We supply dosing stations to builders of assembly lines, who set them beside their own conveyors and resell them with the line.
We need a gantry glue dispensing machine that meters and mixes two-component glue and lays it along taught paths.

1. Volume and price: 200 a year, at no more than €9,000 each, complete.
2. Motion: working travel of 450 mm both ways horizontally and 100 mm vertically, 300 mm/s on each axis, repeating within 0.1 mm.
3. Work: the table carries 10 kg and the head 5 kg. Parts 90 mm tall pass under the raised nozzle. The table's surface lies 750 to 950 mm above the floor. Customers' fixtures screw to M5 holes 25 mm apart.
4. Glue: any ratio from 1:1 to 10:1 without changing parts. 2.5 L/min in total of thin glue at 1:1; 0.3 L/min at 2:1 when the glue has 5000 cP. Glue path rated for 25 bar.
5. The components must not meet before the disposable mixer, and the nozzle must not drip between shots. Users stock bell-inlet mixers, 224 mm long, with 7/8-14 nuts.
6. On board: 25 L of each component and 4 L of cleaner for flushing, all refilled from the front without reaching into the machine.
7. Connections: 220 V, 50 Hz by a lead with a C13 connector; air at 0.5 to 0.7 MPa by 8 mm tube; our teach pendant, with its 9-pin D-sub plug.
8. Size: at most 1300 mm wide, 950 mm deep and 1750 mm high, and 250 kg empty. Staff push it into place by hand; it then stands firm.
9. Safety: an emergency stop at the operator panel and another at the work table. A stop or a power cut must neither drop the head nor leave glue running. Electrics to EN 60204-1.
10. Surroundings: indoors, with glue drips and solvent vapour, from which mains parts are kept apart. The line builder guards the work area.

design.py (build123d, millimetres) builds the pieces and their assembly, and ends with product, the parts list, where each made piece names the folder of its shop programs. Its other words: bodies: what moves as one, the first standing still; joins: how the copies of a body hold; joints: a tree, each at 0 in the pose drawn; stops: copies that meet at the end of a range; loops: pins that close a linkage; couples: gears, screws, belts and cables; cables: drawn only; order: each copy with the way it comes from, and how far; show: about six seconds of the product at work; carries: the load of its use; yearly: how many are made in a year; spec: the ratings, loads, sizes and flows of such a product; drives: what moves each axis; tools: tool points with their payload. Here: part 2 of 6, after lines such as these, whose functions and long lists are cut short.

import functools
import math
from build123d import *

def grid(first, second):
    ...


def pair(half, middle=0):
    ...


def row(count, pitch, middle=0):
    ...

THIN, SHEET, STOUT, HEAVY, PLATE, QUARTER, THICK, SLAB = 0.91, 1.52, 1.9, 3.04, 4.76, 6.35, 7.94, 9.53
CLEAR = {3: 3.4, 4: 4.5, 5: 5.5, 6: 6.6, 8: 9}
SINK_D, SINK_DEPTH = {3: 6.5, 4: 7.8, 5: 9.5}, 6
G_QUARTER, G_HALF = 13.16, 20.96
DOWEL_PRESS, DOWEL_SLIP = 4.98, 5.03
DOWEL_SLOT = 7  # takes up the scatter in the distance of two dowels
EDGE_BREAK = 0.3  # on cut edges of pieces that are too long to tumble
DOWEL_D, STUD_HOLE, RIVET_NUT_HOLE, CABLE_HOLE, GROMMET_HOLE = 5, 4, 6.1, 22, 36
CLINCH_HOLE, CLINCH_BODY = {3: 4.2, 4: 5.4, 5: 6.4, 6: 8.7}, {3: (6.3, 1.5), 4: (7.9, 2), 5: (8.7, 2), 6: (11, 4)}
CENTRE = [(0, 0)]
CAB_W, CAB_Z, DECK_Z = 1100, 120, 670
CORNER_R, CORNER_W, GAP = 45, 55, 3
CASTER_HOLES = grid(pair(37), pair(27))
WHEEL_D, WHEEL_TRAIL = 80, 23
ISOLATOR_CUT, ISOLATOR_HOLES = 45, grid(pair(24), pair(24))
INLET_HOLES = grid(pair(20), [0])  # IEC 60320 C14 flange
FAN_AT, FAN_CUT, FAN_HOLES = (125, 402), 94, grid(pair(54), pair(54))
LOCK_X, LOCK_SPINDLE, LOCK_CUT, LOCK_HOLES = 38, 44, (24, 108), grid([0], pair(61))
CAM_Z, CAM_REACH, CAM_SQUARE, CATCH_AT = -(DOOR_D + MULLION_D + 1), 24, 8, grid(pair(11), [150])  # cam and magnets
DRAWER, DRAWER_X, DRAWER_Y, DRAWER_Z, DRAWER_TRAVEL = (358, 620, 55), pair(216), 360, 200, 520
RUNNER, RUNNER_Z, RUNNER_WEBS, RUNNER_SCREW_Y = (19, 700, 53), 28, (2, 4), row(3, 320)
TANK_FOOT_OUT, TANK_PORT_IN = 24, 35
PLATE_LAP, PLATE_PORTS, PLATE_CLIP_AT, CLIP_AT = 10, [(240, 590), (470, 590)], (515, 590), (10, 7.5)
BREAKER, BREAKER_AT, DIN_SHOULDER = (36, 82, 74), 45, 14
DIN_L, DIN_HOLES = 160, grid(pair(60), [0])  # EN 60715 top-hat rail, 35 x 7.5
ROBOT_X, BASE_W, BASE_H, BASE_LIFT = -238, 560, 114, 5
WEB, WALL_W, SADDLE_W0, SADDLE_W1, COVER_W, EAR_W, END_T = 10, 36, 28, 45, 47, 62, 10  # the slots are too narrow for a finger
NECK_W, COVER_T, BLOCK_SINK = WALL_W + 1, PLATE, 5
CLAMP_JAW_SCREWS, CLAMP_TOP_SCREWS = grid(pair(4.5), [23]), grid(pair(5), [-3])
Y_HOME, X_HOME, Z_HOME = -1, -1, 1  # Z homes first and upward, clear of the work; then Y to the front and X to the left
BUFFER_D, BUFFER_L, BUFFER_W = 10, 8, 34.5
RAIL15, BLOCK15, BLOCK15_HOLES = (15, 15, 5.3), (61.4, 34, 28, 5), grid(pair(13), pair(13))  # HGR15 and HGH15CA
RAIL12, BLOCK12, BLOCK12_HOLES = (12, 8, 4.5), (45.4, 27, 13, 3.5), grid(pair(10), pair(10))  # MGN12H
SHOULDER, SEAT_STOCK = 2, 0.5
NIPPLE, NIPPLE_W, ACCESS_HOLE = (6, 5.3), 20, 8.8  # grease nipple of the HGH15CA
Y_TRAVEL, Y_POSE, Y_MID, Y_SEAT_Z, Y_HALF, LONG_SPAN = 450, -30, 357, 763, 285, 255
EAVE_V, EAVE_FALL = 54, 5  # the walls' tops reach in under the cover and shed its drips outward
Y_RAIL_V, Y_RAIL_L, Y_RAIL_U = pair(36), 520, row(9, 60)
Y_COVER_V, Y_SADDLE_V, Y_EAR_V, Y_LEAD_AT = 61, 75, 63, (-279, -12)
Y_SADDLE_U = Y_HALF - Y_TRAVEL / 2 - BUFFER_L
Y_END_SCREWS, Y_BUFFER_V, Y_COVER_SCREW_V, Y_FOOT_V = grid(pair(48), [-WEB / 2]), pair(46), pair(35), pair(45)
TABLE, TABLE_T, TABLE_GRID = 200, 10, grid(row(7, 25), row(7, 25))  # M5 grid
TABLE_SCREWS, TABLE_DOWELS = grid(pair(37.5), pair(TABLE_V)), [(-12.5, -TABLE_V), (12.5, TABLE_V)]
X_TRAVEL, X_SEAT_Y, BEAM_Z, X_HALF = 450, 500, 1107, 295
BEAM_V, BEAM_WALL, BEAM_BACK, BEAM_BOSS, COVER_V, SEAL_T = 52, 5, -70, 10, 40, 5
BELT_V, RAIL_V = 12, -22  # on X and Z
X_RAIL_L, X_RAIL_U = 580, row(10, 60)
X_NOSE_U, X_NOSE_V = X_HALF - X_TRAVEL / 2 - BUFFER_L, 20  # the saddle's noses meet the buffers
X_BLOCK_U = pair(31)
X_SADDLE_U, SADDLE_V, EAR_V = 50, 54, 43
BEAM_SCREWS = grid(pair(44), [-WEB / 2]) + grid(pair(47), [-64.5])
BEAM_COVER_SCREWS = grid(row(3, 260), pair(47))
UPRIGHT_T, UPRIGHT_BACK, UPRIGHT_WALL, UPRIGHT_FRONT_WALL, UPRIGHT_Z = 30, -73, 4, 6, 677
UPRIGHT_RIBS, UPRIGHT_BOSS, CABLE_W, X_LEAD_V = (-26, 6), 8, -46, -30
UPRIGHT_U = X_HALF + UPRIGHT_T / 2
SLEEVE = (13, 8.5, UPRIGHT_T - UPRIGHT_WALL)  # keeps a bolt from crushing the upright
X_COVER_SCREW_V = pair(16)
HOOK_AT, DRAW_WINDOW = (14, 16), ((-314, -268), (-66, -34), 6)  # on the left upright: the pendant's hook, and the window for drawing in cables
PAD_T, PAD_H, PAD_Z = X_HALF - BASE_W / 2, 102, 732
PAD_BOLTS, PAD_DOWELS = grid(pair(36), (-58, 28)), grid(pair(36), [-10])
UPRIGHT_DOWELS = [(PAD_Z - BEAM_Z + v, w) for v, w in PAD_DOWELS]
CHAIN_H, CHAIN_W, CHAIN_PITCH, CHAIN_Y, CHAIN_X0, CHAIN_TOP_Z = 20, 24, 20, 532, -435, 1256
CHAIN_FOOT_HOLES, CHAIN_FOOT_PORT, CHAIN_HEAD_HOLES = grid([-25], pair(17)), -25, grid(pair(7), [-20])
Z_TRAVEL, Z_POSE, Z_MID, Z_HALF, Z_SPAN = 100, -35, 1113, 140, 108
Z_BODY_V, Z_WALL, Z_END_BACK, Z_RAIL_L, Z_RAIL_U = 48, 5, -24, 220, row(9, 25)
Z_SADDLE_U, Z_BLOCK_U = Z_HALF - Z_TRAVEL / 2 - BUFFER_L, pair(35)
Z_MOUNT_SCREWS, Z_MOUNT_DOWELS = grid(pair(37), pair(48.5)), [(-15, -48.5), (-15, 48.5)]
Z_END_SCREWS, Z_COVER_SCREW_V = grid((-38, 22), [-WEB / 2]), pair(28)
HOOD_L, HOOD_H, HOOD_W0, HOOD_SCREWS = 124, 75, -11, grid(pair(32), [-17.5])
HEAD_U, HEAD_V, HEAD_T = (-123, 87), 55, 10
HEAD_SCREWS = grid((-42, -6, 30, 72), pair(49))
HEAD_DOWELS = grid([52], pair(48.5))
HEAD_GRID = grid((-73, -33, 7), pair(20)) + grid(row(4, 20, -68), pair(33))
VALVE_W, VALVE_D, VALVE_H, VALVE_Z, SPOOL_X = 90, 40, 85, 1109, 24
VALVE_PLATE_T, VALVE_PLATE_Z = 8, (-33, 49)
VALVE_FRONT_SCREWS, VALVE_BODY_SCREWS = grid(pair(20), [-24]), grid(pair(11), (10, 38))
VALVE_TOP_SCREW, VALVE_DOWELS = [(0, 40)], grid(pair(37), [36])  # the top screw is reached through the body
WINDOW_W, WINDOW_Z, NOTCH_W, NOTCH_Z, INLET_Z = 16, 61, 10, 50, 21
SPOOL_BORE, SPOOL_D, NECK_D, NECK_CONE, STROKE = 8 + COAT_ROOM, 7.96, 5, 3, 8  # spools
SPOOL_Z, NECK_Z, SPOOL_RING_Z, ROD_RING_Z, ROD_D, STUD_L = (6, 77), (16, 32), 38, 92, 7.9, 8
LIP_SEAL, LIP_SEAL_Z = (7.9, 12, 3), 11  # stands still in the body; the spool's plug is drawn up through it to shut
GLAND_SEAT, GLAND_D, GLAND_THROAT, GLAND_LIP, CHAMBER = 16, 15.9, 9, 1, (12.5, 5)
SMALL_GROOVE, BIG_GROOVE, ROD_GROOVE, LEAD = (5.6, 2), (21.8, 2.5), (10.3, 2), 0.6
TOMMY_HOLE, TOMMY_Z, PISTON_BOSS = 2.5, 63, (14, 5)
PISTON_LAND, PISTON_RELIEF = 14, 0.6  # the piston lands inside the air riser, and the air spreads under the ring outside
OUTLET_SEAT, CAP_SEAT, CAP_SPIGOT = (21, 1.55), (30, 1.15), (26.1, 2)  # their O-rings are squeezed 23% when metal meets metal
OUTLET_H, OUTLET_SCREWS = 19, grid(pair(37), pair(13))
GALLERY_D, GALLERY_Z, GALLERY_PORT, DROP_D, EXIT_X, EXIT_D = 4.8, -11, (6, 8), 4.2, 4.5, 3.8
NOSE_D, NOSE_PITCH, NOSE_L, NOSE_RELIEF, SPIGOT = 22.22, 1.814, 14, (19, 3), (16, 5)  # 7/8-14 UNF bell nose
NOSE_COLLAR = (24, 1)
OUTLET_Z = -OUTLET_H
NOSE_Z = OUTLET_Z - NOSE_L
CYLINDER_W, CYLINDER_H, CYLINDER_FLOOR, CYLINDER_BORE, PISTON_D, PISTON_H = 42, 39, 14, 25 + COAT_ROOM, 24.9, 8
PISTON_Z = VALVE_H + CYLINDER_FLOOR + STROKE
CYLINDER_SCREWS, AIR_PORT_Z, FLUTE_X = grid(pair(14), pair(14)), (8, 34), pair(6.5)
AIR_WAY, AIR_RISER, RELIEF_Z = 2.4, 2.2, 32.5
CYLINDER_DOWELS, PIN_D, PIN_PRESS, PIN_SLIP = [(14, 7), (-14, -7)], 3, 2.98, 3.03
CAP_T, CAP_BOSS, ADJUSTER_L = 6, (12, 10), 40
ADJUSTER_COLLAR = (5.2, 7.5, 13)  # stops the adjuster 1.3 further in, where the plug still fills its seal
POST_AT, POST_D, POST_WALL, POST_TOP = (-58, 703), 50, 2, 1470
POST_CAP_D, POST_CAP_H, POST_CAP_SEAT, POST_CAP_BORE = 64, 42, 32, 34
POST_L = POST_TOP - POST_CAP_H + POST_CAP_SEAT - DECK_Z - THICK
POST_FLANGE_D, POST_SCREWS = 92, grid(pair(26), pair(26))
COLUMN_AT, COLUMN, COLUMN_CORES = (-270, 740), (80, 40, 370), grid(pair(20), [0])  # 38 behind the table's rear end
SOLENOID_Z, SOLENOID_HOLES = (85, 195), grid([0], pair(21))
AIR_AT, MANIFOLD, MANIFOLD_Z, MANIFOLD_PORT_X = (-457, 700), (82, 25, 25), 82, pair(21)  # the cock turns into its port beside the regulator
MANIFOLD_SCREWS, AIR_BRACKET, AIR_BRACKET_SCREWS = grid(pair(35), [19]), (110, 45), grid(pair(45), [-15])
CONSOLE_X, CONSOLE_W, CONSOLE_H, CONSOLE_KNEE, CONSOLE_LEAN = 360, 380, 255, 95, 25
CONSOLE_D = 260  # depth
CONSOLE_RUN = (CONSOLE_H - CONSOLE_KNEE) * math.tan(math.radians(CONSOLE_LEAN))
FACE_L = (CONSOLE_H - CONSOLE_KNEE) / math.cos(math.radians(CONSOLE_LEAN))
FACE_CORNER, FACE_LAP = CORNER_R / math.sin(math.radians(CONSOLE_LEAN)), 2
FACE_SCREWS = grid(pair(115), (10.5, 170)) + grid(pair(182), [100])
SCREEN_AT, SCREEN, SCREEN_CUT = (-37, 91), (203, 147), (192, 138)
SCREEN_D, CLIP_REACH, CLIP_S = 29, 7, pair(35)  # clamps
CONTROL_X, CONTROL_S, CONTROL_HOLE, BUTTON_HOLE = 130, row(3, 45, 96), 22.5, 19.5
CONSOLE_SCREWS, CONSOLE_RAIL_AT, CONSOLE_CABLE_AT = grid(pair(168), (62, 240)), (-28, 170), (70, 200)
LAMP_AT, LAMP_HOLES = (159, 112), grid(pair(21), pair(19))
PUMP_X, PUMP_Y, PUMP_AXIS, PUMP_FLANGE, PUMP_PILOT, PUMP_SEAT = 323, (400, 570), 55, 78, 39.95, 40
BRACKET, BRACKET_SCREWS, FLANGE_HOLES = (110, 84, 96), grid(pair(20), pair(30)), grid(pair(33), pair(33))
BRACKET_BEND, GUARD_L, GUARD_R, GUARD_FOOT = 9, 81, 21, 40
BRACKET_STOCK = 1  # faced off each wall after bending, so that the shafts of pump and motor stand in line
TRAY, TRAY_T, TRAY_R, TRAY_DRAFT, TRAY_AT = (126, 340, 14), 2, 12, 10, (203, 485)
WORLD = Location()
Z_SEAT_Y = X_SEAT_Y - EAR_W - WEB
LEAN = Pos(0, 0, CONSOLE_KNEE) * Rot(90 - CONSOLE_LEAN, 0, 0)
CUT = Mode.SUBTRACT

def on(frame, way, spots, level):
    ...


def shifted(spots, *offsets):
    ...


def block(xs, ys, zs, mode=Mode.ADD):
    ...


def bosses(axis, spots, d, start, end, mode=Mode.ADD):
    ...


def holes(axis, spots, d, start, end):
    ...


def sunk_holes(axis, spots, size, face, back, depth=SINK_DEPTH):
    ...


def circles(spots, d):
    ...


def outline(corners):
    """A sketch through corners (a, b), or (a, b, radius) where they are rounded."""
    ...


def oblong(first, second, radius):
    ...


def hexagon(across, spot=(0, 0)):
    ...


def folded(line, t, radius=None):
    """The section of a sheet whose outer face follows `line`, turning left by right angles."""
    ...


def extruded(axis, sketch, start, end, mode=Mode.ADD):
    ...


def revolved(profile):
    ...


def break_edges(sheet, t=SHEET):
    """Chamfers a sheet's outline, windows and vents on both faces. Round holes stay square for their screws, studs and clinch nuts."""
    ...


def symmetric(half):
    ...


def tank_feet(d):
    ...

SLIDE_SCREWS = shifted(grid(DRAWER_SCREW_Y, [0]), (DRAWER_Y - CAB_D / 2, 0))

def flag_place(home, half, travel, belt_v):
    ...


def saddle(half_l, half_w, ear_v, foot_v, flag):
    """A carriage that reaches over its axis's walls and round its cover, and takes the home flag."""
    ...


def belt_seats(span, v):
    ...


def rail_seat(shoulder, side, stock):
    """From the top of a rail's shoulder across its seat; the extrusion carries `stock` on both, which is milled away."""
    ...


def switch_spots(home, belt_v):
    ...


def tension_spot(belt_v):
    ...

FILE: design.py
def make_y_saddle():
    with BuildPart() as p:
        saddle(Y_SADDLE_U, Y_SADDLE_V, Y_EAR_V, EAVE_V - 1, flag_place(Y_HOME, Y_HALF, Y_TRAVEL, 0))
        sunk_holes("Z", shifted(BLOCK15_HOLES, *grid([0], Y_RAIL_V)), 4, SADDLE_W1, SADDLE_W0, BLOCK_SINK)
        sunk_holes("Z", CLAMP_TOP_SCREWS, 4, SADDLE_W1, SADDLE_W0)
        holes("Z", TABLE_SCREWS, 5, EAR_W, EAR_W - 12)
        holes("Z", TABLE_DOWELS, DOWEL_PRESS, EAR_W, EAR_W - 12)
    return p.part


def make_y_cover():
    with BuildPart() as p:
        with BuildSketch():
            RectangleRounded(2 * (Y_HALF + END_T), 2 * Y_COVER_V, 2)
            circles(grid(pair(Y_HALF + END_T / 2), Y_COVER_SCREW_V), CLEAR[4])
        extrude(amount=COVER_T)
        break_edges(p, COVER_T)
    return p.part


def make_table():
    with BuildPart() as p:
        with BuildSketch():
            RectangleRounded(TABLE, TABLE, 4)
            circles(TABLE_GRID, 5)
            circles(TABLE_DOWELS, DOWEL_SLIP)
        extrude(amount=TABLE_T)
        sunk_holes("Z", TABLE_SCREWS, 5, TABLE_T, 0)
    return p.part


# ---------------------------------------------------------------- bridge and X axis
def dowel_slot(at):
    with BuildSketch(mode=Mode.PRIVATE) as sketch:
        with Locations(at):
            SlotOverall(DOWEL_SLOT, DOWEL_SLIP)
    return sketch.sketch


def dowel_seats(spots, start, end):
    """The upper dowel's round hole sets the height; the lower one's slot points at it and sets only the lean."""
    lower, upper = spots
    holes("X", [upper], DOWEL_SLIP, start, end)
    extruded("X", dowel_slot(lower), start, end, CUT)


def make_upright_pad():
    with BuildPart() as p:
        extruded("X", oblong(pair(PAD_H / 2), (UPRIGHT_BACK, COVER_W), 2), *pair(PAD_T / 2))
        for spots, d in ((PAD_BOLTS, CLEAR[8]), ([(0, CABLE_W)], CABLE_HOLE)):
            holes("X", spots, d, -PAD_T, PAD_T)
        dowel_seats(PAD_DOWELS, -PAD_T, PAD_T)
    return p.part


def upright_section():
    """The outside of the extrusion and its three voids; each rib swells into a screw boss."""
    inner, boss, swell = UPRIGHT_T / 2 - UPRIGHT_WALL, UPRIGHT_BOSS / 2, (UPRIGHT_BOSS - UPRIGHT_WALL) / 2
    under = lambda rib: [(inner, rib - UPRIGHT_WALL / 2), (boss + swell, rib - UPRIGHT_WALL / 2), (boss, rib - boss)]
    over = lambda rib: [(boss, rib + boss), (boss + swell, rib + UPRIGHT_WALL / 2), (inner, rib + UPRIGHT_WALL / 2)]
    rear, front = UPRIGHT_RIBS
    halves = [(inner, UPRIGHT_BACK + UPRIGHT_WALL), *under(rear)], over(rear) + under(front), [*over(front), (inner, COVER_W - UPRIGHT_FRONT_WALL)]
    return symmetric([(UPRIGHT_T / 2, UPRIGHT_BACK), (UPRIGHT_T / 2, COVER_W)]), [symmetric(half) for half in halves]


def upright(column, inward, small_screws):
    """`inward` is the side toward the beam. Its screws go in through wider holes in the outer wall."""
    outside, voids = upright_section()
    pad = (PAD_Z - BEAM_Z, 0)
    extruded("Y", outline(outside), UPRIGHT_Z - BEAM_Z, BEAM_V)
    for void in voids:
        extruded("Y", outline(void), UPRIGHT_Z - BEAM_Z, BEAM_V, CUT)
    holes("X", shifted(PAD_BOLTS, pad), CLEAR[8], 0, inward * UPRIGHT_T)
    holes("X", shifted(PAD_BOLTS, pad), SLEEVE[0] + 0.5, 0, -inward * UPRIGHT_T)
    dowel_seats(UPRIGHT_DOWELS, 0, inward * UPRIGHT_T)
    holes("X", BEAM_SCREWS, CLEAR[5], 0, inward * UPRIGHT_T)
    holes("X", small_screws, CLEAR[4], 0, inward * UPRIGHT_T)
    holes("X", BEAM_SCREWS + small_screws, ACCESS_HOLE, 0, -inward * UPRIGHT_T)
    holes("X", [(RAIL_V, NIPPLE_W)], ACCESS_HOLE, -UPRIGHT_T, UPRIGHT_T)  # the X blocks are greased through here
    holes("Z", grid([0], X_COVER_SCREW_V), 5, COVER_W, COVER_W - UPRIGHT_FRONT_WALL)
    holes("Y", grid([0], UPRIGHT_RIBS), 3, BEAM_V, BEAM_V - 10)
    foot = column.faces().filter_by(Axis.Y).sort_by(Axis.Y)[0]
    outer_wall = column.faces().filter_by(Axis.X).sort_by(Axis.X, reverse=inward < 0)[0]
    mouths = [edge for edge in outer_wall.edges().filter_by(GeomType.CIRCLE) if math.isclose(2 * edge.radius, ACCESS_HOLE)]
    chamfer([*foot.outer_wire().edges(), *mouths], EDGE_BREAK)  # the cap covers the top end


def make_left_upright():
    with BuildPart() as p:
        upright(p, 1, [(0, BUFFER_W)] + tension_spot(BELT_V))
        holes("X", switch_spots(X_HOME, BELT_V), 3, 0, UPRIGHT_T)
        holes("X", [HOOK_AT], 4, 0, -UPRIGHT_T)
        extruded("X", oblong(*DRAW_WINDOW), 0, UPRIGHT_T, CUT)
        holes("X", grid((0, PAD_Z - BEAM_Z), [CABLE_W]), CABLE_HOLE, 0, UPRIGHT_T)
        window = p.faces().sort_by(Axis.X)[-1].inner_wires().sort_by(SortBy.LENGTH)[-1]
        chamfer(window.edges(), EDGE_BREAK)
    return p.part


def make_right_upright():
    with BuildPart() as p:
        upright(p, -1, [(0, BUFFER_W)])
        holes("X", grid((X_LEAD_V, PAD_Z - BEAM_Z), [CABLE_W]), CABLE_HOLE, 0, -UPRIGHT_T)
    return p.part


def make_upright_sleeve():
    outside, bore, length = SLEEVE
    with BuildPart() as p:
        revolved([(bore / 2, 0), (outside / 2, 0), (outside / 2, length - 0.3), (outside / 2 - 0.3, length), (bore / 2, length)])
    return p.part


def make_upright_cap():
    with BuildPart() as p:
        extruded("Y", oblong(pair(UPRIGHT_T / 2), (UPRIGHT_BACK, COVER_W), 1), 0, HEAVY)
        holes("Y", grid([0], UPRIGHT_RIBS), CLEAR[3], 0, HEAVY)
    return p.part


def beam_section(stock=0):
    inner, boss, rib = BEAM_V - BEAM_WALL, BEAM_V - BEAM_BOSS, RAIL_V - RAIL15[0] / 2
    half = [(inner, 0), (inner, WALL_W), (BEAM_V, WALL_W), (BEAM_V, BEAM_BACK), (boss, BEAM_BACK), (boss, BEAM_BACK + BEAM_BOSS), (inner, BEAM_BACK + 1.5 * BEAM_BOSS), (inner, -WEB)]
    return symmetric(half) + [(rib - 2 * SHOULDER, 0), (rib - 2 * SHOULDER, SHOULDER), *rail_seat(rib, 1, stock)]


def make_beam():
    chain = (CHAIN_X0 - ROBOT_X, X_SEAT_Y - CHAIN_Y)
    with BuildPart() as p:
        extruded("X", outline(beam_section()), *pair(X_HALF))
        belt_seats(LONG_SPAN, BELT_V)
        holes("Z", grid(X_RAIL_U, [RAIL_V]), 4, -WEB, 0)
        holes("Z", [(12 - X_HALF, 28)], CLEAR[6], -WEB, 0)  # the switch's lead
        holes("Z", shifted(CLAMP_TOP_SCREWS, (0, BELT_V)), SINK_D[4], -WEB, 0)  # way to the belt clamp's screws
        holes("Z", BEAM_COVER_SCREWS, 4, BEAM_BACK, BEAM_BACK + 9)
        holes("Y", shifted(CHAIN_FOOT_HOLES, chain), 3, BEAM_V, BEAM_V - BEAM_WALL)
        holes("Y", shifted([(CHAIN_FOOT_PORT, 0)], chain), 18.5, BEAM_V, BEAM_V - BEAM_WALL)
        for side in (-1, 1):
            holes("X", BEAM_SCREWS, 5, side * X_HALF, side * (X_HALF - 15))
    return p.part


def make_beam_cover():
    with BuildPart() as p:
        with BuildSketch():
            RectangleRounded(2 * (X_HALF + UPRIGHT_T), 2 * COVER_V, 2)
            circles(grid(pair(UPRIGHT_U), X_COVER_SCREW_V), CLEAR[5])
        extrude(amount=COVER_T)
        break_edges(p, COVER_T)
    return p.part


def make_beam_back():
    with BuildPart() as p:
        with BuildSketch():
            RectangleRounded(2 * X_HALF - 1, 2 * BEAM_V, 1)
            circles(BEAM_COVER_SCREWS, CLEAR[4])
            with Locations(*grid(row(5, 12, LONG_SPAN), [0])):
                SlotOverall(56, 4, rotation=90, mode=CUT)  # motor vents
        extrude(amount=-SHEET)
        break_edges(p)
    return p.part


def make_slot_seal():
    with BuildPart() as p:
        with BuildSketch():
            Rectangle(2 * X_HALF - 1, BEAM_V - BEAM_WALL - COVER_V)
        extrude(amount=-SEAL_T)
    return p.part


def make_x_saddle():
    corner = [(X_SADDLE_U, COVER_V - 1), (X_SADDLE_U, X_NOSE_V, 7), (X_NOSE_U, X_NOSE_V, 3)]
    with BuildPart() as p:
        extruded("Z", outline([(su * u, sv * v, *radius) for su, sv in ((1, -1), (1, 1), (-1, 1), (-1, -1)) for u, v, *radius in corner[::-su * sv]]), SADDLE_W0, SADDLE_W1)
        saddle(X_SADDLE_U, SADDLE_V, EAR_V, COVER_V - 1, flag_place(X_HOME, X_HALF, X_TRAVEL, BELT_V))
        sunk_holes("Z", shifted(BLOCK15_HOLES, *grid(X_BLOCK_U, [RAIL_V])), 4, SADDLE_W1, SADDLE_W0, BLOCK_SINK)
        holes("Z", shifted(CLAMP_TOP_SCREWS, (0, BELT_V)), 4, SADDLE_W0, SADDLE_W1)
        holes("Z", Z_MOUNT_SCREWS, 5, EAR_W, EAR_W - 12)
        holes("Z", Z_MOUNT_DOWELS, DOWEL_PRESS, EAR_W, EAR_W - 12)
    return p.part


# ---------------------------------------------------------------- Z axis
def make_z_body():
    from_x_axis = lambda spots: [(BEAM_Z - Z_MID + v, -u) for u, v in spots]
    with BuildPart() as p:
        extruded("X", outline(symmetric([(Z_BODY_V, -WEB), (Z_BODY_V, WALL_W), (Z_BODY_V - Z_WALL, WALL_W), (Z_BODY_V - Z_WALL, 0)])), *pair(Z_HALF))
        belt_seats(Z_SPAN, BELT_V)
        holes("Z", grid(Z_RAIL_U, [RAIL_V]), 3, -WEB, 0)
        holes("Z", [(Z_SPAN - 36, 38)], CLEAR[6], -WEB, 0)  # the switch's lead
        sunk_holes("Z", from_x_axis(Z_MOUNT_SCREWS), 5, 0, -WEB)
        holes("Z", from_x_axis(Z_MOUNT_DOWELS), DOWEL_SLIP, -WEB, 0)
        for side in (-1, 1):
            holes("X", Z_END_SCREWS, 5, side * Z_HALF, side * (Z_HALF - 13))
    return p.part


def make_z_end_plate():
    with BuildPart() as p:
        extruded("X", oblong(pair(Z_BODY_V), (Z_END_BACK, COVER_W), 3), *pair(END_T / 2))
        holes("X", Z_END_SCREWS, CLEAR[5], -END_T, END_T)
        holes("X", [(0, BUFFER_W)] + tension_spot(BELT_V), CLEAR[4], -END_T, END_T)
        holes("X", switch_spots(Z_HOME, BELT_V), 3, -END_T, END_T)
        holes("X", HOOD_SCREWS, 4, -END_T, END_T)
        holes("Z", grid([0], Z_COVER_SCREW_V), 4, COVER_W, COVER_W - 10)
    return p.part


def make_z_saddle():
    with BuildPart() as p:
        saddle(Z_SADDLE_U, SADDLE_V, EAR_V, COVER_V - 1, flag_place(Z_HOME, Z_HALF, Z_TRAVEL, BELT_V))
        extruded("Z", oblong(pair(Z_BLOCK_U[1] + 16), pair(BLOCK12[1] / 2, RAIL_V), 2), BLOCK12[2], SADDLE_W0)
        sunk_holes("Z", shifted(BLOCK12_HOLES, *grid(Z_BLOCK_U, [RAIL_V])), 3, SADDLE_W1, BLOCK12[2], BLOCK_SINK)
        sunk_holes("Z", shifted(CLAMP_TOP_SCREWS, (0, BELT_V)), 4, SADDLE_W1, SADDLE_W0)
        holes("Z", HEAD_SCREWS, 4, EAR_W, EAR_W - 13)
        holes("Z", HEAD_DOWELS, DOWEL_PRESS, EAR_W, EAR_W - 12)
    return p.part


def make_z_cover():
    with BuildPart() as p:
        with BuildSketch():
            RectangleRounded(2 * (Z_HALF + END_T), 2 * COVER_V, 2)
            circles(grid(pair(Z_HALF + END_T / 2), Z_COVER_SCREW_V), CLEAR[4])
        extrude(amount=COVER_T)
        break_edges(p, COVER_T)
    return p.part


HOOD_V = Z_BODY_V + 2 * SHEET


def make_motor_hood():
    chain = (CHAIN_TOP_Z - Z_MID - Z_HALF - END_T, Z_SEAT_Y - CHAIN_Y)
    with BuildPart() as p:
        extruded("Z", folded([(-HOOD_H, -HOOD_V), (SHEET, -HOOD_V), (SHEET, HOOD_V), (-HOOD_H, HOOD_V)], SHEET), HOOD_W0 - HOOD_L, HOOD_W0)
        holes("X", HOOD_SCREWS, CLEAR[4], 0, SHEET)
        holes("Y", shifted([(z, y) for y, z in CHAIN_HEAD_HOLES], chain), CLINCH_HOLE[3], -HOOD_V, 0)
        block((chain[0] - 8, SHEET), (-HOOD_V, 9 - HOOD_V), pair(9, chain[1]), CUT)  # cable way through the bend
        break_edges(p)
    return p.part


def make_head_plate():
    from_valve = lambda spots: [(VALVE_Z - Z_MID - Z_POSE + z, x) for x, z in spots]
    with BuildPart() as p:
        extruded("Z", oblong(HEAD_U, pair(HEAD_V), 3), 0, HEAD_T)
        holes("Z", HEAD_SCREWS, CLEAR[4], 0, HEAD_T)
        holes("Z", HEAD_GRID + from_valve(VALVE_TOP_SCREW), 5, 0, HEAD_T)
        holes("Z", HEAD_DOWELS + from_valve(VALVE_DOWELS), DOWEL_SLIP, 0, HEAD_T)
    return p.part


# ---------------------------------------------------------------- twin valve
SPOOLS = grid(pair(SPOOL_X), [0])


def lead_in(way, spots, d, level, wider=LEAD):
    """A 30 degree cone that takes an O-ring into a bore, from its wide end at `level`."""
    with Locations(*on(WORLD, way, spots, level)):
        Cone(d / 2 + wider, d / 2, wider * math.sqrt(3), align=(Align.CENTER, Align.CENTER, Align.MIN), mode=CUT)


def make_valve_plate():
    with BuildPart() as p:
        extruded("Y", oblong(pair(VALVE_W / 2), VALVE_PLATE_Z, 2), 0, VALVE_PLATE_T)
        sunk_holes("Y", VALVE_BODY_SCREWS, 4, VALVE_PLATE_T, 0)
        holes("Y", VALVE_FRONT_SCREWS + VALVE_TOP_SCREW, CLEAR[5], 0, VALVE_PLATE_T)
        holes("Y", VALVE_DOWELS, DOWEL_SLIP, 0, VALVE_PLATE_T)
    return p.part


def make_valve_body():
    with BuildPart() as p:
        with BuildSketch(Plane.XZ):
            Rectangle(VALVE_W, VALVE_H, align=(Align.CENTER, Align.MIN))
            with Locations(*grid(pair(SPOOL_X), [VALVE_H])):
                RectangleRounded(WINDOW_W, 2 * (VALVE_H - WINDOW_Z), 4.8, mode=CUT)  # leaks show here and miss the cylinders
            with Locations((0, VALVE_H)):
                SlotOverall(2 * (VALVE_H - NOTCH_Z), NOTCH_W, rotation=90, mode=CUT)
        extrude(amount=VALVE_D / 2, both=True)
        with BuildSketch(Plane.XZ.offset(VALVE_D / 2)):
            with Locations((0, NOTCH_Z)):
                SlotOverall(80, NOTCH_W, rotation=90)
        extrude(amount=-3, mode=CUT)
        holes("Z", SPOOLS, SPOOL_BORE, 0, VALVE_H)
        holes("Z", SPOOLS, GLAND_SEAT, 0, LIP_SEAL_Z)
        holes("Z", SPOOLS, LIP_SEAL[1], 0, LIP_SEAL_Z + LIP_SEAL[2])
        lead_in("+Z", SPOOLS, LIP_SEAL[1], LIP_SEAL_Z, LEAD / 2)
        lead_in("+Z", SPOOLS, SPOOL_BORE, LIP_SEAL_Z + LIP_SEAL[2])
        lead_in("-Z", SPOOLS, SPOOL_BORE, WINDOW_Z + 0.5, 1.5 * LEAD)
        for side in (-1, 1):
            holes("X", [(0, INLET_Z)], G_QUARTER, side * VALVE_W / 2, side * (VALVE_W / 2 - 12))  # G1/4 glue port
            holes("X", [(0, INLET_Z)], 5.2, side * VALVE_W / 2, side * SPOOL_X)
        holes("Z", OUTLET_SCREWS, 4, 0, 10)
        holes("Z", shifted(CYLINDER_SCREWS, *SPOOLS), 4, VALVE_H, VALVE_H - 13)
        holes("Y", VALVE_BODY_SCREWS, 4, VALVE_D / 2, VALVE_D / 2 - 11)
        holes("Y", VALVE_DOWELS, DOWEL_PRESS, VALVE_D / 2, VALVE_D / 2 - 12)
        holes("Y", VALVE_TOP_SCREW, CLEAR[8], -VALVE_D, VALVE_D)
        holes("Z", shifted(CYLINDER_DOWELS, *SPOOLS), PIN_PRESS, VALVE_H, VALVE_H - 7)
    return p.part


def make_seal_gland():
    """Stands on the outlet block and shuts the lip seal into its seat; the open plug hangs in its chamber."""
    r, chamber, throat, foot, top = GLAND_D / 2, CHAMBER[0] / 2, GLAND_THROAT / 2, -OUTLET_SEAT[1], LIP_SEAL_Z - 0.1
    with BuildPart() as p:
        revolved([(chamber, foot), (r - 0.3, foot), (r, foot + 0.3), (r, top), (throat, top), (throat, top - GLAND_LIP), (chamber, top - GLAND_LIP)])
    return p.part


def nose_profile():
    """From the tip of the spigot to the underside of the outlet block."""
    relief, spigot, thread = NOSE_RELIEF[0] / 2, SPIGOT[0] / 2, NOSE_D / 2
    tip, collar, shoulder = NOSE_Z - SPIGOT[1], NOSE_COLLAR[0] / 2, OUTLET_Z - NOSE_COLLAR[1]
    return [(spigot - 0.5, tip), (spigot, tip + 0.5), (spigot, NOSE_Z), (thread - 1.2, NOSE_Z), (thread, NOSE_Z + 1.2),
            (thread, shoulder - NOSE_RELIEF[1]), (relief, shoulder - NOSE_RELIEF[1]), (relief, shoulder), (collar, shoulder), (collar, OUTLET_Z)]


def make_outlet_block():
    tip = NOSE_Z - SPIGOT[1]
    with BuildPart() as p:
        block(pair(VALVE_W / 2), pair(VALVE_D / 2), (OUTLET_Z, 0))
        revolved([(0, tip), *nose_profile(), (0, OUTLET_Z)])
        for d, depth in (OUTLET_SEAT, CHAMBER, (DROP_D, -GALLERY_Z)):
            holes("Z", SPOOLS, d, 0, -depth)
        for side in (-1, 1):  # A and B keep to their own drillings as far as the mixer
            holes("X", [(0, GALLERY_Z)], GALLERY_PORT[0], side * VALVE_W / 2, side * (VALVE_W / 2 - GALLERY_PORT[1]))
            holes("X", [(0, GALLERY_Z)], GALLERY_D, side * VALVE_W / 2, side * EXIT_X)
        holes("Z", grid(pair(EXIT_X), [0]), EXIT_D, tip, GALLERY_Z + 3)
        sunk_holes("Z", OUTLET_SCREWS, 4, OUTLET_Z, 0)
    return p.part


def groove(r, z, size):
    d, width = size
    return [(r, z - width / 2), (d / 2, z - width / 2), (d / 2, z + width / 2), (r, z + width / 2)]


def make_spool():
    r, (bottom, top) = SPOOL_D / 2, SPOOL_Z
    with BuildPart() as p:
        revolved([(0, bottom), (r - 0.4, bottom), (r, bottom + 1), (r, NECK_Z[0]), (NECK_D / 2, NECK_Z[0] + NECK_CONE), (NECK_D / 2, NECK_Z[1]), (r, NECK_Z[1]),
                  *groove(r, SPOOL_RING_Z, SMALL_GROOVE), (r, top - 0.4), (r - 0.4, top), (0, top)])
        holes("Z", CENTRE, 4, top, top - STUD_L - 3)
        holes("Y", [(0, TOMMY_Z)], TOMMY_HOLE, -r, r)  # a pin holds it here while the piston is screwed in
    return p.part


def make_piston():
    r, rim, foot, top = ROD_D / 2, PISTON_D / 2, SPOOL_Z[1], PISTON_Z + PISTON_H
    boss, crown = PISTON_BOSS[0] / 2, top + PISTON_BOSS[1]  # meets the cap before a seal can leave its bore
    land, ring = PISTON_LAND / 2, PISTON_Z + PISTON_RELIEF
    with BuildPart() as p:
        revolved([(0, foot - STUD_L), (1.5, foot - STUD_L), (2, foot - STUD_L + 0.5), (2, foot - 2), (1.5, foot - 2), (1.5, foot), (r - LEAD, foot), (r, foot + 1.5),
                  (r, PISTON_Z), (land, PISTON_Z), (land, ring), (rim - 0.4, ring), (rim, ring + 0.4),
                  *groove(rim, PISTON_Z + PISTON_H / 2, BIG_GROOVE), (rim, top), (boss, top), (boss, crown), (0, crown)])
        holes("Z", grid(pair(4.5), [0]), TOMMY_HOLE, crown, crown - 4)  # for a pin spanner
    return p.part


def make_air_cylinder():
    side, (low, high) = CYLINDER_W / 2, AIR_PORT_Z
    with BuildPart() as p:
        with BuildSketch():
            RectangleRounded(CYLINDER_W, VALVE_D, 3)
            circles(CYLINDER_SCREWS, CLEAR[4])
            circles(CENTRE, SPOOL_BORE)
            circles(grid(FLUTE_X, pair(VALVE_D / 2 + 3.5)), 10)
        extrude(amount=CYLINDER_H)
        holes("Z", CENTRE, CYLINDER_BORE, CYLINDER_FLOOR, CYLINDER_H)
        holes("Z", CENTRE, CYLINDER_BORE + 2 * LEAD, RELIEF_Z, CYLINDER_H)  # the piston's seal passes the upper port freely
        lead_in("-Z", CENTRE, CYLINDER_BORE, RELIEF_Z)
        holes("Z", CENTRE, CAP_SEAT[0], CYLINDER_H - CAP_SEAT[1], CYLINDER_H)
        holes("Z", CYLINDER_DOWELS, PIN_SLIP, 0, 7)
        holes("Z", CENTRE, ROD_GROOVE[0], *pair(ROD_GROOVE[1] / 2, ROD_RING_Z - VALVE_H))
        holes("X", grid([0], AIR_PORT_Z), 5, side, side - 6)  # M5 air ports
        holes("X", [(0, high), (0, low)], AIR_WAY, side, 7.5)
        holes("Z", [(9, 0)], AIR_RISER, low, CYLINDER_FLOOR)
    return p.part


def make_adjuster_collar():
    bore, outside, length = ADJUSTER_COLLAR
    with BuildPart() as p:
        revolved([(bore / 2, 0), (outside / 2, 0), (outside / 2, length), (bore / 2, length)])
    return p.part


def make_cylinder_cap():
    with BuildPart() as p:
        with BuildSketch():
            RectangleRounded(CYLINDER_W, VALVE_D, 3)
            circles(CYLINDER_SCREWS, CLEAR[4])
        extrude(amount=CAP_T)
        bosses("Z", CENTRE, CAP_BOSS[0], 0, CAP_T + CAP_BOSS[1])
        bosses("Z", CENTRE, CAP_SPIGOT[0], -CAP_SPIGOT[1], 0)
        holes("Z", CENTRE, 5, -CAP_SPIGOT[1], CAP_T + CAP_BOSS[1])
    return p.part


# ---------------------------------------------------------------- post, air and pump mounts
def make_post():
    with BuildPart() as p:
        with BuildSketch():
            Circle(POST_D / 2)
            circles(CENTRE, POST_D - 2 * POST_WALL)
        extrude(amount=POST_L)
    return p.part


def make_post_flange():
    with BuildPart() as p:
        with BuildSketch():
            Circle(POST_FLANGE_D / 2)
            circles(CENTRE, GROMMET_HOLE)
            circles(POST_SCREWS, CLEAR[6])
        extrude(amount=THICK)
    return p.part


def make_post_cap():
    r, seat, bore = POST_CAP_D / 2, POST_D / 2 + 0.15, POST_CAP_BORE / 2
    with BuildPart() as p:
        revolved([(seat + 1, 0), (r - 1, 0), (r, 1), (r, POST_CAP_H - 1), (r - 1, POST_CAP_H), (bore + 3, POST_CAP_H), (bore, POST_CAP_H - 3), (bore, POST_CAP_SEAT), (seat, POST_CAP_SEAT), (seat, 1)])
        holes("Y", [(0, POST_CAP_SEAT / 2)], 5, 0, POST_CAP_D)
    return p.part


def column_section():
    """A 40 x 80 profile with two 8 mm T-slots in each wide face."""
    half_w, half_d = COLUMN[0] / 2, COLUMN[1] / 2
    slot = symmetric([(4, 0), (4, 3), (9, 3), (9, 7), (4, 12)])
    top = [(half_w, half_d), *((x + a, half_d - b) for x, _ in reversed(COLUMN_CORES) for a, b in slot), (-half_w, half_d)]
    middle = symmetric([(7.5, -16), (7.5, -11), (12.5, -6), (12.5, 6), (7.5, 11), (7.5, 16)])
    end = [(37, -16), (37, 16), (32.5, 16), (32.5, 11), (27.5, 6), (27.5, -6), (32.5, -11), (32.5, -16)]
    return top + [(-a, -b) for a, b in top], [middle, end, [(-a, -b) for a, b in end]]


def make_air_column():
    outside, voids = column_section()
    with BuildPart() as p:
        extruded("Z", outline(outside), 0, COLUMN[2])
        for void in voids:
            extruded("Z", outline(void), 0, COLUMN[2], CUT)
        chamfer(p.faces().sort_by(Axis.Z)[-1].edges(), EDGE_BREAK)
        holes("Z", COLUMN_CORES, 8, 0, 22)
        holes("Y", shifted(SOLENOID_HOLES, *grid([0], SOLENOID_Z)), 3, 0, COLUMN[1])
    return p.part


def make_air_bracket():
    (width, foot), back = AIR_BRACKET, MANIFOLD[1] / 2 + PLATE
    with BuildPart() as p:
        extruded("X", folded([(back - foot, 0), (back, 0), (back, MANIFOLD_Z + MANIFOLD[2])], PLATE), *pair(width / 2))
        holes("Z", AIR_BRACKET_SCREWS, CLEAR[5], 0, PLATE)
        holes("Y", shifted(MANIFOLD_SCREWS, (0, MANIFOLD_Z)), CLEAR[4], 0, back)
    return p.part


def make_air_manifold():
    length, depth, height = MANIFOLD
    with BuildPart() as p:
        extruded("Y", oblong(pair(length / 2), (0, height), 2), *pair(depth / 2))
        holes("Z", grid(MANIFOLD_PORT_X, [0]), G_QUARTER, height, height - 11)  # G1/4 air ports
        holes("Z", grid(MANIFOLD_PORT_X, [0]), 5.5, height, 9)
        holes("X", [(0, 9)], G_QUARTER, length / 2, length / 2 - 11)
        holes("X", [(0, 9)], 6.5, length / 2, MANIFOLD_PORT_X[0] - 4)
        holes("Y", MANIFOLD_SCREWS, 4, depth / 2, depth / 2 - 8)
    return p.part


def tray_form(inset, height):
    """The tray's outside, or its inside `inset` within that, up to `height`."""
    draft = math.radians(TRAY_DRAFT)
    less = inset / math.cos(draft) + (TRAY[2] - inset) * math.tan(draft)
    with BuildPart(mode=Mode.PRIVATE) as p:
        with BuildSketch(Plane.XY.offset(inset)):
            RectangleRounded(TRAY[0] - 2 * less, TRAY[1] - 2 * less, TRAY_R - less)
        extrude(amount=height - inset, taper=-TRAY_DRAFT)
        fillet(p.edges().group_by(Axis.Z)[0], 2.5 * TRAY_T - inset)
    return p.part


def make_drip_tray():
    """Seamless and without holes. It lies loose under both pumps' wet ends, and cured glue peels out of it."""
    with BuildPart() as p:
        add(tray_form(0, TRAY[2]))
        add(tray_form(TRAY_T, TRAY[2] + 1), mode=CUT)
    return p.part


def bent_bracket():
    """The pump bracket as it leaves the brake."""
    length, width, height = BRACKET
    wall = length / 2 + BRACKET_STOCK
    with BuildPart() as p:
        extruded("Y", folded([(-wall, height), (-wall, 0), (wall, 0), (wall, height)], QUARTER, BRACKET_BEND), *pair(width / 2))
        holes("Z", BRACKET_SCREWS, CLEAR[6], 0, QUARTER)
    return p.part


def make_pump_bracket():
    length, width, height = BRACKET
    with BuildPart() as p:
        add(bent_bracket())
        block(pair(length / 2), pair(width), pair(2 * height), Mode.INTERSECT)  # the two flange seats
        holes("X", [(0, PUMP_AXIS)], PUMP_SEAT, -length, length)
        holes("X", shifted(FLANGE_HOLES, (0, PUMP_AXIS)), 5, -length, length)
    return p.part


def make_coupling_guard():
    axis, inner = PUMP_AXIS - QUARTER, GUARD_R - SHEET
    with BuildPart() as p:
        with BuildSketch(Plane.YZ):
            with Locations((0, axis)):
                Circle(GUARD_R)
                Circle(inner, mode=CUT)
                Rectangle(2 * GUARD_FOOT, axis, align=(Align.CENTER, Align.MAX), mode=CUT)
            add(folded([(-GUARD_FOOT, 0), (-inner, 0), (-inner, axis)], SHEET))
            add(folded([(inner, axis), (inner, 0), (GUARD_FOOT, 0)], SHEET))
        extrude(amount=GUARD_L / 2, both=True)
        holes("Z", BRACKET_SCREWS, CLEAR[6], 0, SHEET)
    return p.part


# ---------------------------------------------------------------- console
def console_plan(inset):
    half, radius = CONSOLE_W / 2 - inset, CORNER_R - inset
    return outline([(-half, inset, radius), (half, inset, radius), (half, CONSOLE_D - inset), (-half, CONSOLE_D - inset)])

def make_console_shell():
    with BuildPart() as form:
        extrude(console_plan(0), CONSOLE_H)
        split(bisect_by=Plane(LEAN), keep=Keep.BOTTOM)
    skin = [face for face in form.faces() if abs(face.normal_at().Z) < 0.01 and face.center().Y < CONSOLE_D - 1]
    with BuildPart() as p:
        for face in skin:
            add(Solid.thicken(face, -SHEET))
        left, *_, right = p.faces().filter_by(Axis.X).sort_by(Axis.X)
        chamfer([side.edges().sort_by(axis)[-1] for side, axis in grid((left, right), (Axis.Y, Axis.Z))], EDGE_BREAK)  # panel and deck cover the other edges
    return p.part


def make_console_back():
    with BuildPart() as p:
        extruded("X", folded([(CONSOLE_D, 0), (CONSOLE_D, CONSOLE_H), (CONSOLE_RUN + 0.5, CONSOLE_H)], SHEET), *pair(CONSOLE_W / 2 - SHEET))
        holes("Z", shifted(LAMP_HOLES, LAMP_AT), CLINCH_HOLE[3], CONSOLE_H - SHEET, CONSOLE_H)
        holes("Z", [LAMP_AT], 14.5, CONSOLE_H - SHEET, CONSOLE_H)
        break_edges(p)
    return p.part


def make_console_sill():
    with BuildPart() as p:
        extrude(console_plan(SHEET), HEAVY)
        extruded("Z", oblong(pair(CONSOLE_W / 2 - 32), (20, CONSOLE_D - 20), 20), 0, HEAVY, CUT)
        holes("Z", CONSOLE_SCREWS, CLEAR[5], 0, HEAVY)
    return p.part


def make_console_rim():
    half, top = CONSOLE_W / 2 - SHEET, FACE_L - 1.5
    with BuildPart() as p:
        extrude(outline(symmetric([(half - 38, 5), (half - 20, 19), (half - 6, 55), (half, FACE_CORNER + 4), (half, top)])), -PLATE)
        extrude(outline(symmetric([(half - 42, 17), (half - 18, 62), (half - 13, top - 11)])), -PLATE, mode=CUT)
        holes("Z", FACE_SCREWS, 4, -PLATE, 0)
    return p.part


def make_console_panel():
    half = CONSOLE_W / 2 - CORNER_R
    with BuildPart() as p:
        with BuildSketch():
            with Locations(*grid(pair(half), [FACE_CORNER])):
                Ellipse(CORNER_R + FACE_LAP, FACE_CORNER + FACE_LAP)  # where the slope cuts the round corners
            with Locations((0, FACE_CORNER)):
                Rectangle(2 * half, 2 * (FACE_CORNER + FACE_LAP))
                Rectangle(2 * CONSOLE_W, FACE_L, align=(Align.CENTER, Align.MIN), mode=CUT)
                Rectangle(CONSOLE_W + 2 * FACE_LAP, FACE_L - FACE_CORNER, align=(Align.CENTER, Align.MIN))
            with Locations(SCREEN_AT):
                RectangleRounded(*SCREEN_CUT, 1, mode=CUT)
            circles(grid([CONTROL_X], CONTROL_S), CONTROL_HOLE)
            circles(FACE_SCREWS, CLEAR[4])
        extrude(amount=STOUT)
        break_edges(p, STOUT)
    return p.part


def make_screen_clip():
    with BuildPart() as p:
        extruded("Y", folded([(-2 * CLIP_REACH, STOUT - SCREEN_D - SHEET), (6, STOUT - SCREEN_D - SHEET), (6, 0)], SHEET), -8, 8)
        holes("Z", [(-CLIP_REACH, 0)], CLEAR[4], -2 * SCREEN_D, 0)
    return p.part


# ---------------------------------------------------------------- standard parts
HEADS = {"ISO4762": {3: (5.5, 3, 2.5), 4: (7, 4, 3), 5: (8.5, 5, 4), 6: (10, 6, 5), 8: (13, 8, 6)},
         "ISO7380": {3: (5.7, 1.65, 2), 4: (7.6, 2.2, 2.5), 5: (9.5, 2.75, 3), 8: (14, 4.4, 5)},
         "ISO4026": {4: (4, 0, 2), 5: (5, 0, 2.5)}}


@functools.cache
def make_screw(standard, d, length):
    across, height, key = HEADS[standard][d]
    r = across / 2
    head = {"ISO4762": [(r, 0), (r, 0.9 * height), (0.9 * r, height)], "ISO7380": [(r, 0), (r, 0.2 * height), (0.8 * r, 0.65 * height), (0.45 * r, height)], "ISO4026": []}[standard]
    with BuildPart() as p:
        revolved([(0, -length), (0.4 * d, -length), (d / 2, 0.1 * d - length), (d / 2, 0), *head, (0, height)])
        extruded("Z", hexagon(key), height - 0.55 * key, height, CUT)
    return p.part


def make_ring(bore, outside, height):
    with BuildPart() as p:
        revolved([(bore / 2, 0), (outside / 2, 0), (outside / 2, height), (bore / 2, height)])
    return p.part


def make_nut(d, across, height):
    with BuildPart() as p:
        extrude(hexagon(across), height)
        holes("Z", CENTRE, d, 0, height)
    return p.part


def make_dowel(length, d=DOWEL_D):
    r = d / 2
    with BuildPart() as p:
        revolved([(0, 0), (r - 0.5, 0), (r, 0.5), (r, length - 0.5), (r - 0.5, length), (0, length)])
    return p.part


def make_o_ring(bore, cord):
    with BuildPart() as p:
        Torus((bore + cord) / 2, cord / 2)
    return p.part


def make_clinch_nut(d):
    shank, (across, height) = CLINCH_HOLE[d] / 2, CLINCH_BODY[d]
    with BuildPart() as p:
        revolved([(d / 2, -0.9), (shank, -0.9), (shank, 0), (across / 2, 0), (across / 2, height), (d / 2, height)])
    return p.part


def make_earth_stud():
    with BuildPart() as p:
        revolved([(0, 0), (2, 0), (2, 9.5), (1.5, 10), (0, 10)])
    return p.part


def make_cable_clip():
    with BuildPart() as p:
        block(pair(5), (-5, CLIP_AT[0] + 5), (0, 2))
        extruded("X", oblong(pair(5), (0, CLIP_AT[1] + 5), 2), -5, 5)
        holes("X", [(0, CLIP_AT[1])], 6, -5, 5)
        holes("Z", [(0, CLIP_AT[0])], CLEAR[4], 0, 2)
    return p.part


def make_shoulder_screw(shoulder):
    with BuildPart() as p:
        revolved([(0, -shoulder - 6), (2.5, -shoulder - 6), (2.5, -shoulder), (3, -shoulder), (3, 0), (5, 0), (5, 4.5), (0, 4.5)])
        extruded("Z", hexagon(3), 2, 4.5, CUT)
    return p.part


def make_standoff(d, across, length):
    with BuildPart() as p:
        extrude(hexagon(across), length)
        bosses("Z", CENTRE, d, -6, 0)
        holes("Z", CENTRE, d, length - 2 * d - 0.5, length)
    return p.part


def make_grommet(hole, grip):
    r = hole / 2
    with BuildPart() as p:
        revolved([(r - 2, -2), (r + 0.8, -2), (r + 0.8, 0), (r, 0), (r, grip), (r + 3, grip), (r + 2, grip + 2), (r - 2, grip + 2)])
    return p.part


# ---------------------------------------------------------------- bought for the cabinet
WHEEL_AXLE = (WHEEL_TRAIL, WHEEL_D / 2 - CAB_Z)


def make_caster_plate():
    with BuildPart() as p:
        extruded("Z", oblong(pair(47), pair(36), 6), -3, 0)
        holes("Z", CASTER_HOLES, CLEAR[8], -3, 0)
        revolved([(0, -3), (24, -3), (24, -9), (21, -11), (0, -11)])
    return p.part


def make_caster_fork():
    x, z = WHEEL_AXLE
    with BuildPart() as p:
        revolved([(0, -11), (21, -11), (25, -13), (25, -18), (0, -18)])
        extruded("Y", outline([(-25, -15), (-22, -36), (x - 9, z - 8, 6), (x + 11, z - 10, 8), (x + 6, -40), (x + 6, -20), (22, -15)]), -19, 19)
        block((-21, 60), pair(16.5), (z - 15, -20), CUT)
        extruded("Y", outline([(20, -17), (62, -28), (98, -23), (98, -25.5), (76, -29), (70, -40), (52, -40), (40, -30), (20, -26)]), -14, 14)  # brake pedal
        bosses("Y", [(20, -28)], 6, -20, 20)
        bosses("Y", [WHEEL_AXLE], 10, -19, 19)
        for ends in ((-24, -19), (19, 24)):
            extruded("Y", hexagon(11, WHEEL_AXLE), *ends)
    return p.part


def make_caster_wheel():
    half = [(5.1, 16.3), (11, 16.3), (12, 9), (24, 9), (28, 15), (WHEEL_D / 2, 15, 5)]
    with BuildPart() as p:
        revolved(half + [(c[0], -c[1], *c[2:]) for c in reversed(half)])
    return p.part


def make_foot():
    with BuildPart() as p:
        revolved([(0, 10), (42, 10), (42, 17, 2), (14, 33), (6, 33), (6, 153), (0, 153)])
    return p.part


def make_foot_pad():
    with BuildPart() as p:
        revolved([(0, 0), (41, 0, 3), (41, 10), (0, 10)])
    return p.part


def make_lock_body():
    with BuildPart() as p:
        with BuildSketch():
            SlotOverall(140, 29, rotation=90)
        extrude(amount=8)
        fillet(p.edges().group_by(Axis.Z)[-1], 2)
        extruded("Z", oblong(pair(LOCK_CUT[0] / 2 - 0.2), pair(LOCK_CUT[1] / 2 - 0.2), 2), -14, 0)
        bosses("Z", [(0, LOCK_SPINDLE)], 18, CAM_Z + 0.2, 0)
        holes("Z", [(0, LOCK_SPINDLE)], 12.1, CAM_Z, 8)
        holes("Z", LOCK_HOLES, 4, 0, 6)
    return p.part


def make_lock_handle():
    with BuildPart() as p:
        with BuildSketch(Plane.XY.offset(8.1)):
            with Locations((0, -LOCK_SPINDLE)):
                SlotOverall(114, 23, rotation=90)
        extrude(amount=6)
        fillet(p.edges().group_by(Axis.Z)[-1], 2)
        bosses("Z", [(0, -85)], 16, 10, 15.5)
        block(pair(1), pair(4, -85), (11, 16), CUT)  # keyway
        bosses("Z", CENTRE, 12, CAM_Z, 9)
        block(pair(CAM_SQUARE / 2), pair(CAM_SQUARE / 2), (CAM_Z - 2.8, CAM_Z))
        holes("Z", CENTRE, 5, CAM_Z - 3, CAM_Z + 9)
    return p.part


def make_door_magnet():
    with BuildPart() as p:
        revolved([(0, -8), (2, -8), (2, 0), (6, 0), (6, 16), (0, 16)])
    return p.part


def make_filter_fan():
    with BuildPart() as p:
        extruded("Z", oblong(pair(62), pair(62), 5), 0, 16)
        chamfer(p.edges().group_by(Axis.Z)[-1], 2)
        extruded("Z", oblong(pair(46), pair(46), 4), -28, 0)
        holes("Z", CENTRE, 86, -28, 12)
        bosses("Z", CENTRE, 36, -28, 12)
        for x in row(9, 11):
            block(pair(2.5, x), pair(48), (12, 16), CUT)
        sunk_holes("Z", FAN_HOLES, 4, 16, 0)
    return p.part


def make_mains_inlet():
    with BuildPart() as p:
        extruded("Z", oblong(pair(25), pair(11.5), 6), 0, 3)
        extruded("Z", oblong(pair(13.7), pair(9.7), 2), -22, 0)
        extruded("Z", outline(symmetric([(12, -8), (12, 3), (7, 8)])), -14, 3, CUT)
        bosses("Z", [(-7, -2), (0, 2), (7, -2)], 3, -14, -2)
        holes("Z", INLET_HOLES, CLEAR[3], 0, 3)
    return p.part


def make_isolator():
    with BuildPart() as p:
        extruded("Z", oblong(pair(32), pair(32), 5), 0, 3)
        bosses("Z", CENTRE, 54, 3, 10)
        bosses("Z", CENTRE, ISOLATOR_CUT - 1, -50, 0)
        holes("Z", ISOLATOR_HOLES, CLEAR[3], 0, 3)
    return p.part


def make_isolator_knob():
    with BuildPart() as p:
        bosses("Z", CENTRE, 44, 10, 16)
        extruded("Z", oblong(pair(6), pair(24), 4), 16, 32)
        holes("X", [(14, 24)], 7, -6, 6)  # for a padlock
    return p.part


def make_runner():
    (width, length, height), web = RUNNER, RUNNER_WEBS[0]
    stop = length / 2 - web - 10 - DRAWER_TRAVEL
    with BuildPart() as p:
        block((0, width - 3), pair(length / 2), pair(height / 2))
        block((web, width), (-length, length / 2 - web), pair(height / 2 - web), CUT)
        block((web, 8), (stop - 10, stop), pair(10))
        holes("X", grid(RUNNER_SCREW_Y, [0]), CLEAR[5], 0, web)
    return p.part


def make_runner_slide():
    (width, length, height), (outer, web) = RUNNER, RUNNER_WEBS
    end, half = length / 2 - outer, height / 2 - outer - 0.05
    with BuildPart() as p:
        block((9, width), (-length / 2, end), pair(half))
        block((9, width - web), (-length, end - 10), pair(half - web), CUT)
        block((5.5, 9), (end - 10, end), pair(10))
        holes("X", SLIDE_SCREWS, 5, width - web, width)
        holes("X", grid(RUNNER_SCREW_Y, [0]), 11, width - web, width)  # way to the fixed member's screws
    return p.part


def make_tank(d, height):
    """A pressure pot with its clamped lid: outlet and dip tube toward +x, level switch toward -x, air port in the middle, filler in front."""
    r, top, port = d / 2, height + 6, d / 2 - TANK_PORT_IN
    with BuildPart() as p:
        revolved([(0, 0), (r, 0), (r, height - 6), (r + 15, height - 6), (r + 15, top), (11, top), (11, top + 10), (G_QUARTER / 2, top + 10), (G_QUARTER / 2, height + 2), (r - 2, height + 2), (r - 2, 2), (0, 2)])
        with PolarLocations(r + 16, 4, 45):
            Box(34, 26, 4, align=(Align.CENTER, Align.CENTER, Align.MIN))
        holes("Z", tank_feet(d), CLEAR[6], 0, 4)
        with Locations((0, 0, top)):
            with PolarLocations(r + 8, 6, 15):
                Cylinder(4, 50)
                Cylinder(7, 18, align=(Align.CENTER, Align.CENTER, Align.MIN))
        bosses("Z", grid(pair(port), [0]), 30, height + 2, top + 10)
        bosses("Z", [(port, 0)], 18, 12, top)
        bosses("Z", [(0, -0.65 * r)], 0.22 * d, top, top + 20)
        holes("Z", [(port, 0)], 15, 12, top)
        holes("Z", [(-port, 0)], 15, height, top)
        holes("Z", grid(pair(port), [0]), G_HALF, top - 2, top + 10)
    return p.part


def tank_valve_body():
    bosses("Z", CENTRE, G_HALF, -11, 0)
    extrude(hexagon(27), 10)
    bosses("Z", CENTRE, 30, 10, 46)


def make_tank_valve():
    with BuildPart() as p:
        tank_valve_body()
        bosses("Y", [(0, 30)], 24, -34, 0)  # strainer
        bosses("Y", [(0, 30)], 14, -50, 0)
        bosses("Z", CENTRE, 9, 46, 52)
        block(pair(7), (-8, 60), (52, 55))
        holes("Z", CENTRE, 12, -11, 34)
        holes("Y", [(0, 30)], 10, -50, 0)
    return p.part


def make_cleaner_valve():
    with BuildPart() as p:
        tank_valve_body()
        bosses("Y", [(0, 30)], 10, -28, 0)
        extruded("Z", oblong(pair(13), (-24, 14), 3), 46, 76)  # coil and plug
        holes("Z", CENTRE, 12, -11, 22)
        holes("Y", [(0, 30)], 4, -28, -14)
    return p.part


def make_tank_regulator():
    with BuildPart() as p:
        bosses("Z", CENTRE, G_QUARTER, -8, 0)
        extrude(hexagon(17), 8)
        extruded("Z", oblong(pair(15), (-15, 30), 4), 8, 38)
        bosses("Z", CENTRE, 24, 38, 56)  # knob
        bosses("Y", [(0, 27)], 26, -30, -15)  # gauge
        bosses("Z", [(0, 22)], 11, 38, 50)  # safety valve
        holes("Y", [(0, 25)], 6, 18, 30)  # push-in inlet
    return p.part


def make_level_switch(length):
    with BuildPart() as p:
        revolved([(0, -length), (6.5, -length), (6.5, 25 - length), (4, 25 - length), (4, -11), (G_HALF / 2, -11), (G_HALF / 2, 0), (8, 0), (8, 26), (0, 26)])
        extrude(hexagon(27), 9)
    return p.part


# ---------------------------------------------------------------- bought electrics
def make_din_rail():
    with BuildPart() as p:
        extruded("X", outline(symmetric([(13.5, 0), (13.5, 6.5), (17.5, 6.5), (17.5, 7.5), (12.5, 7.5), (12.5, 1)])), *pair(DIN_L / 2))
        holes("Z", DIN_HOLES, CLEAR[4], 0, 1)
    return p.part


def make_din_unit(width, height, depth, poles):
    """A case that snaps on the rail, with a row of screw terminals on each shoulder."""
    shoulder = 0.7 * depth
    with BuildPart() as p:
        extruded("X", outline(symmetric([(17.55, 7.5), (17.55, 6.45), (17, 6.45), (17.55, 4.5), (19, 4.5), (19, 7.5), (height / 2, 7.5), (height / 2, shoulder),
                                         (height / 2 - DIN_SHOULDER, shoulder), (height / 2 - DIN_SHOULDER, depth)])), *pair(width / 2))
        holes("Z", grid(row(poles, width / poles), pair(height / 2 - 7)), 5, shoulder - 4, shoulder)
    return p.part


def make_breaker():
    case, face = make_din_unit(*BREAKER, 2), BREAKER[2]
    with BuildPart() as p:
        add(case)
        block(pair(14), (-6, 0), (face, face + 8))  # toggle
        bosses("Z", [(8, 16)], 7, face, face + 2)  # test button
    return p.part
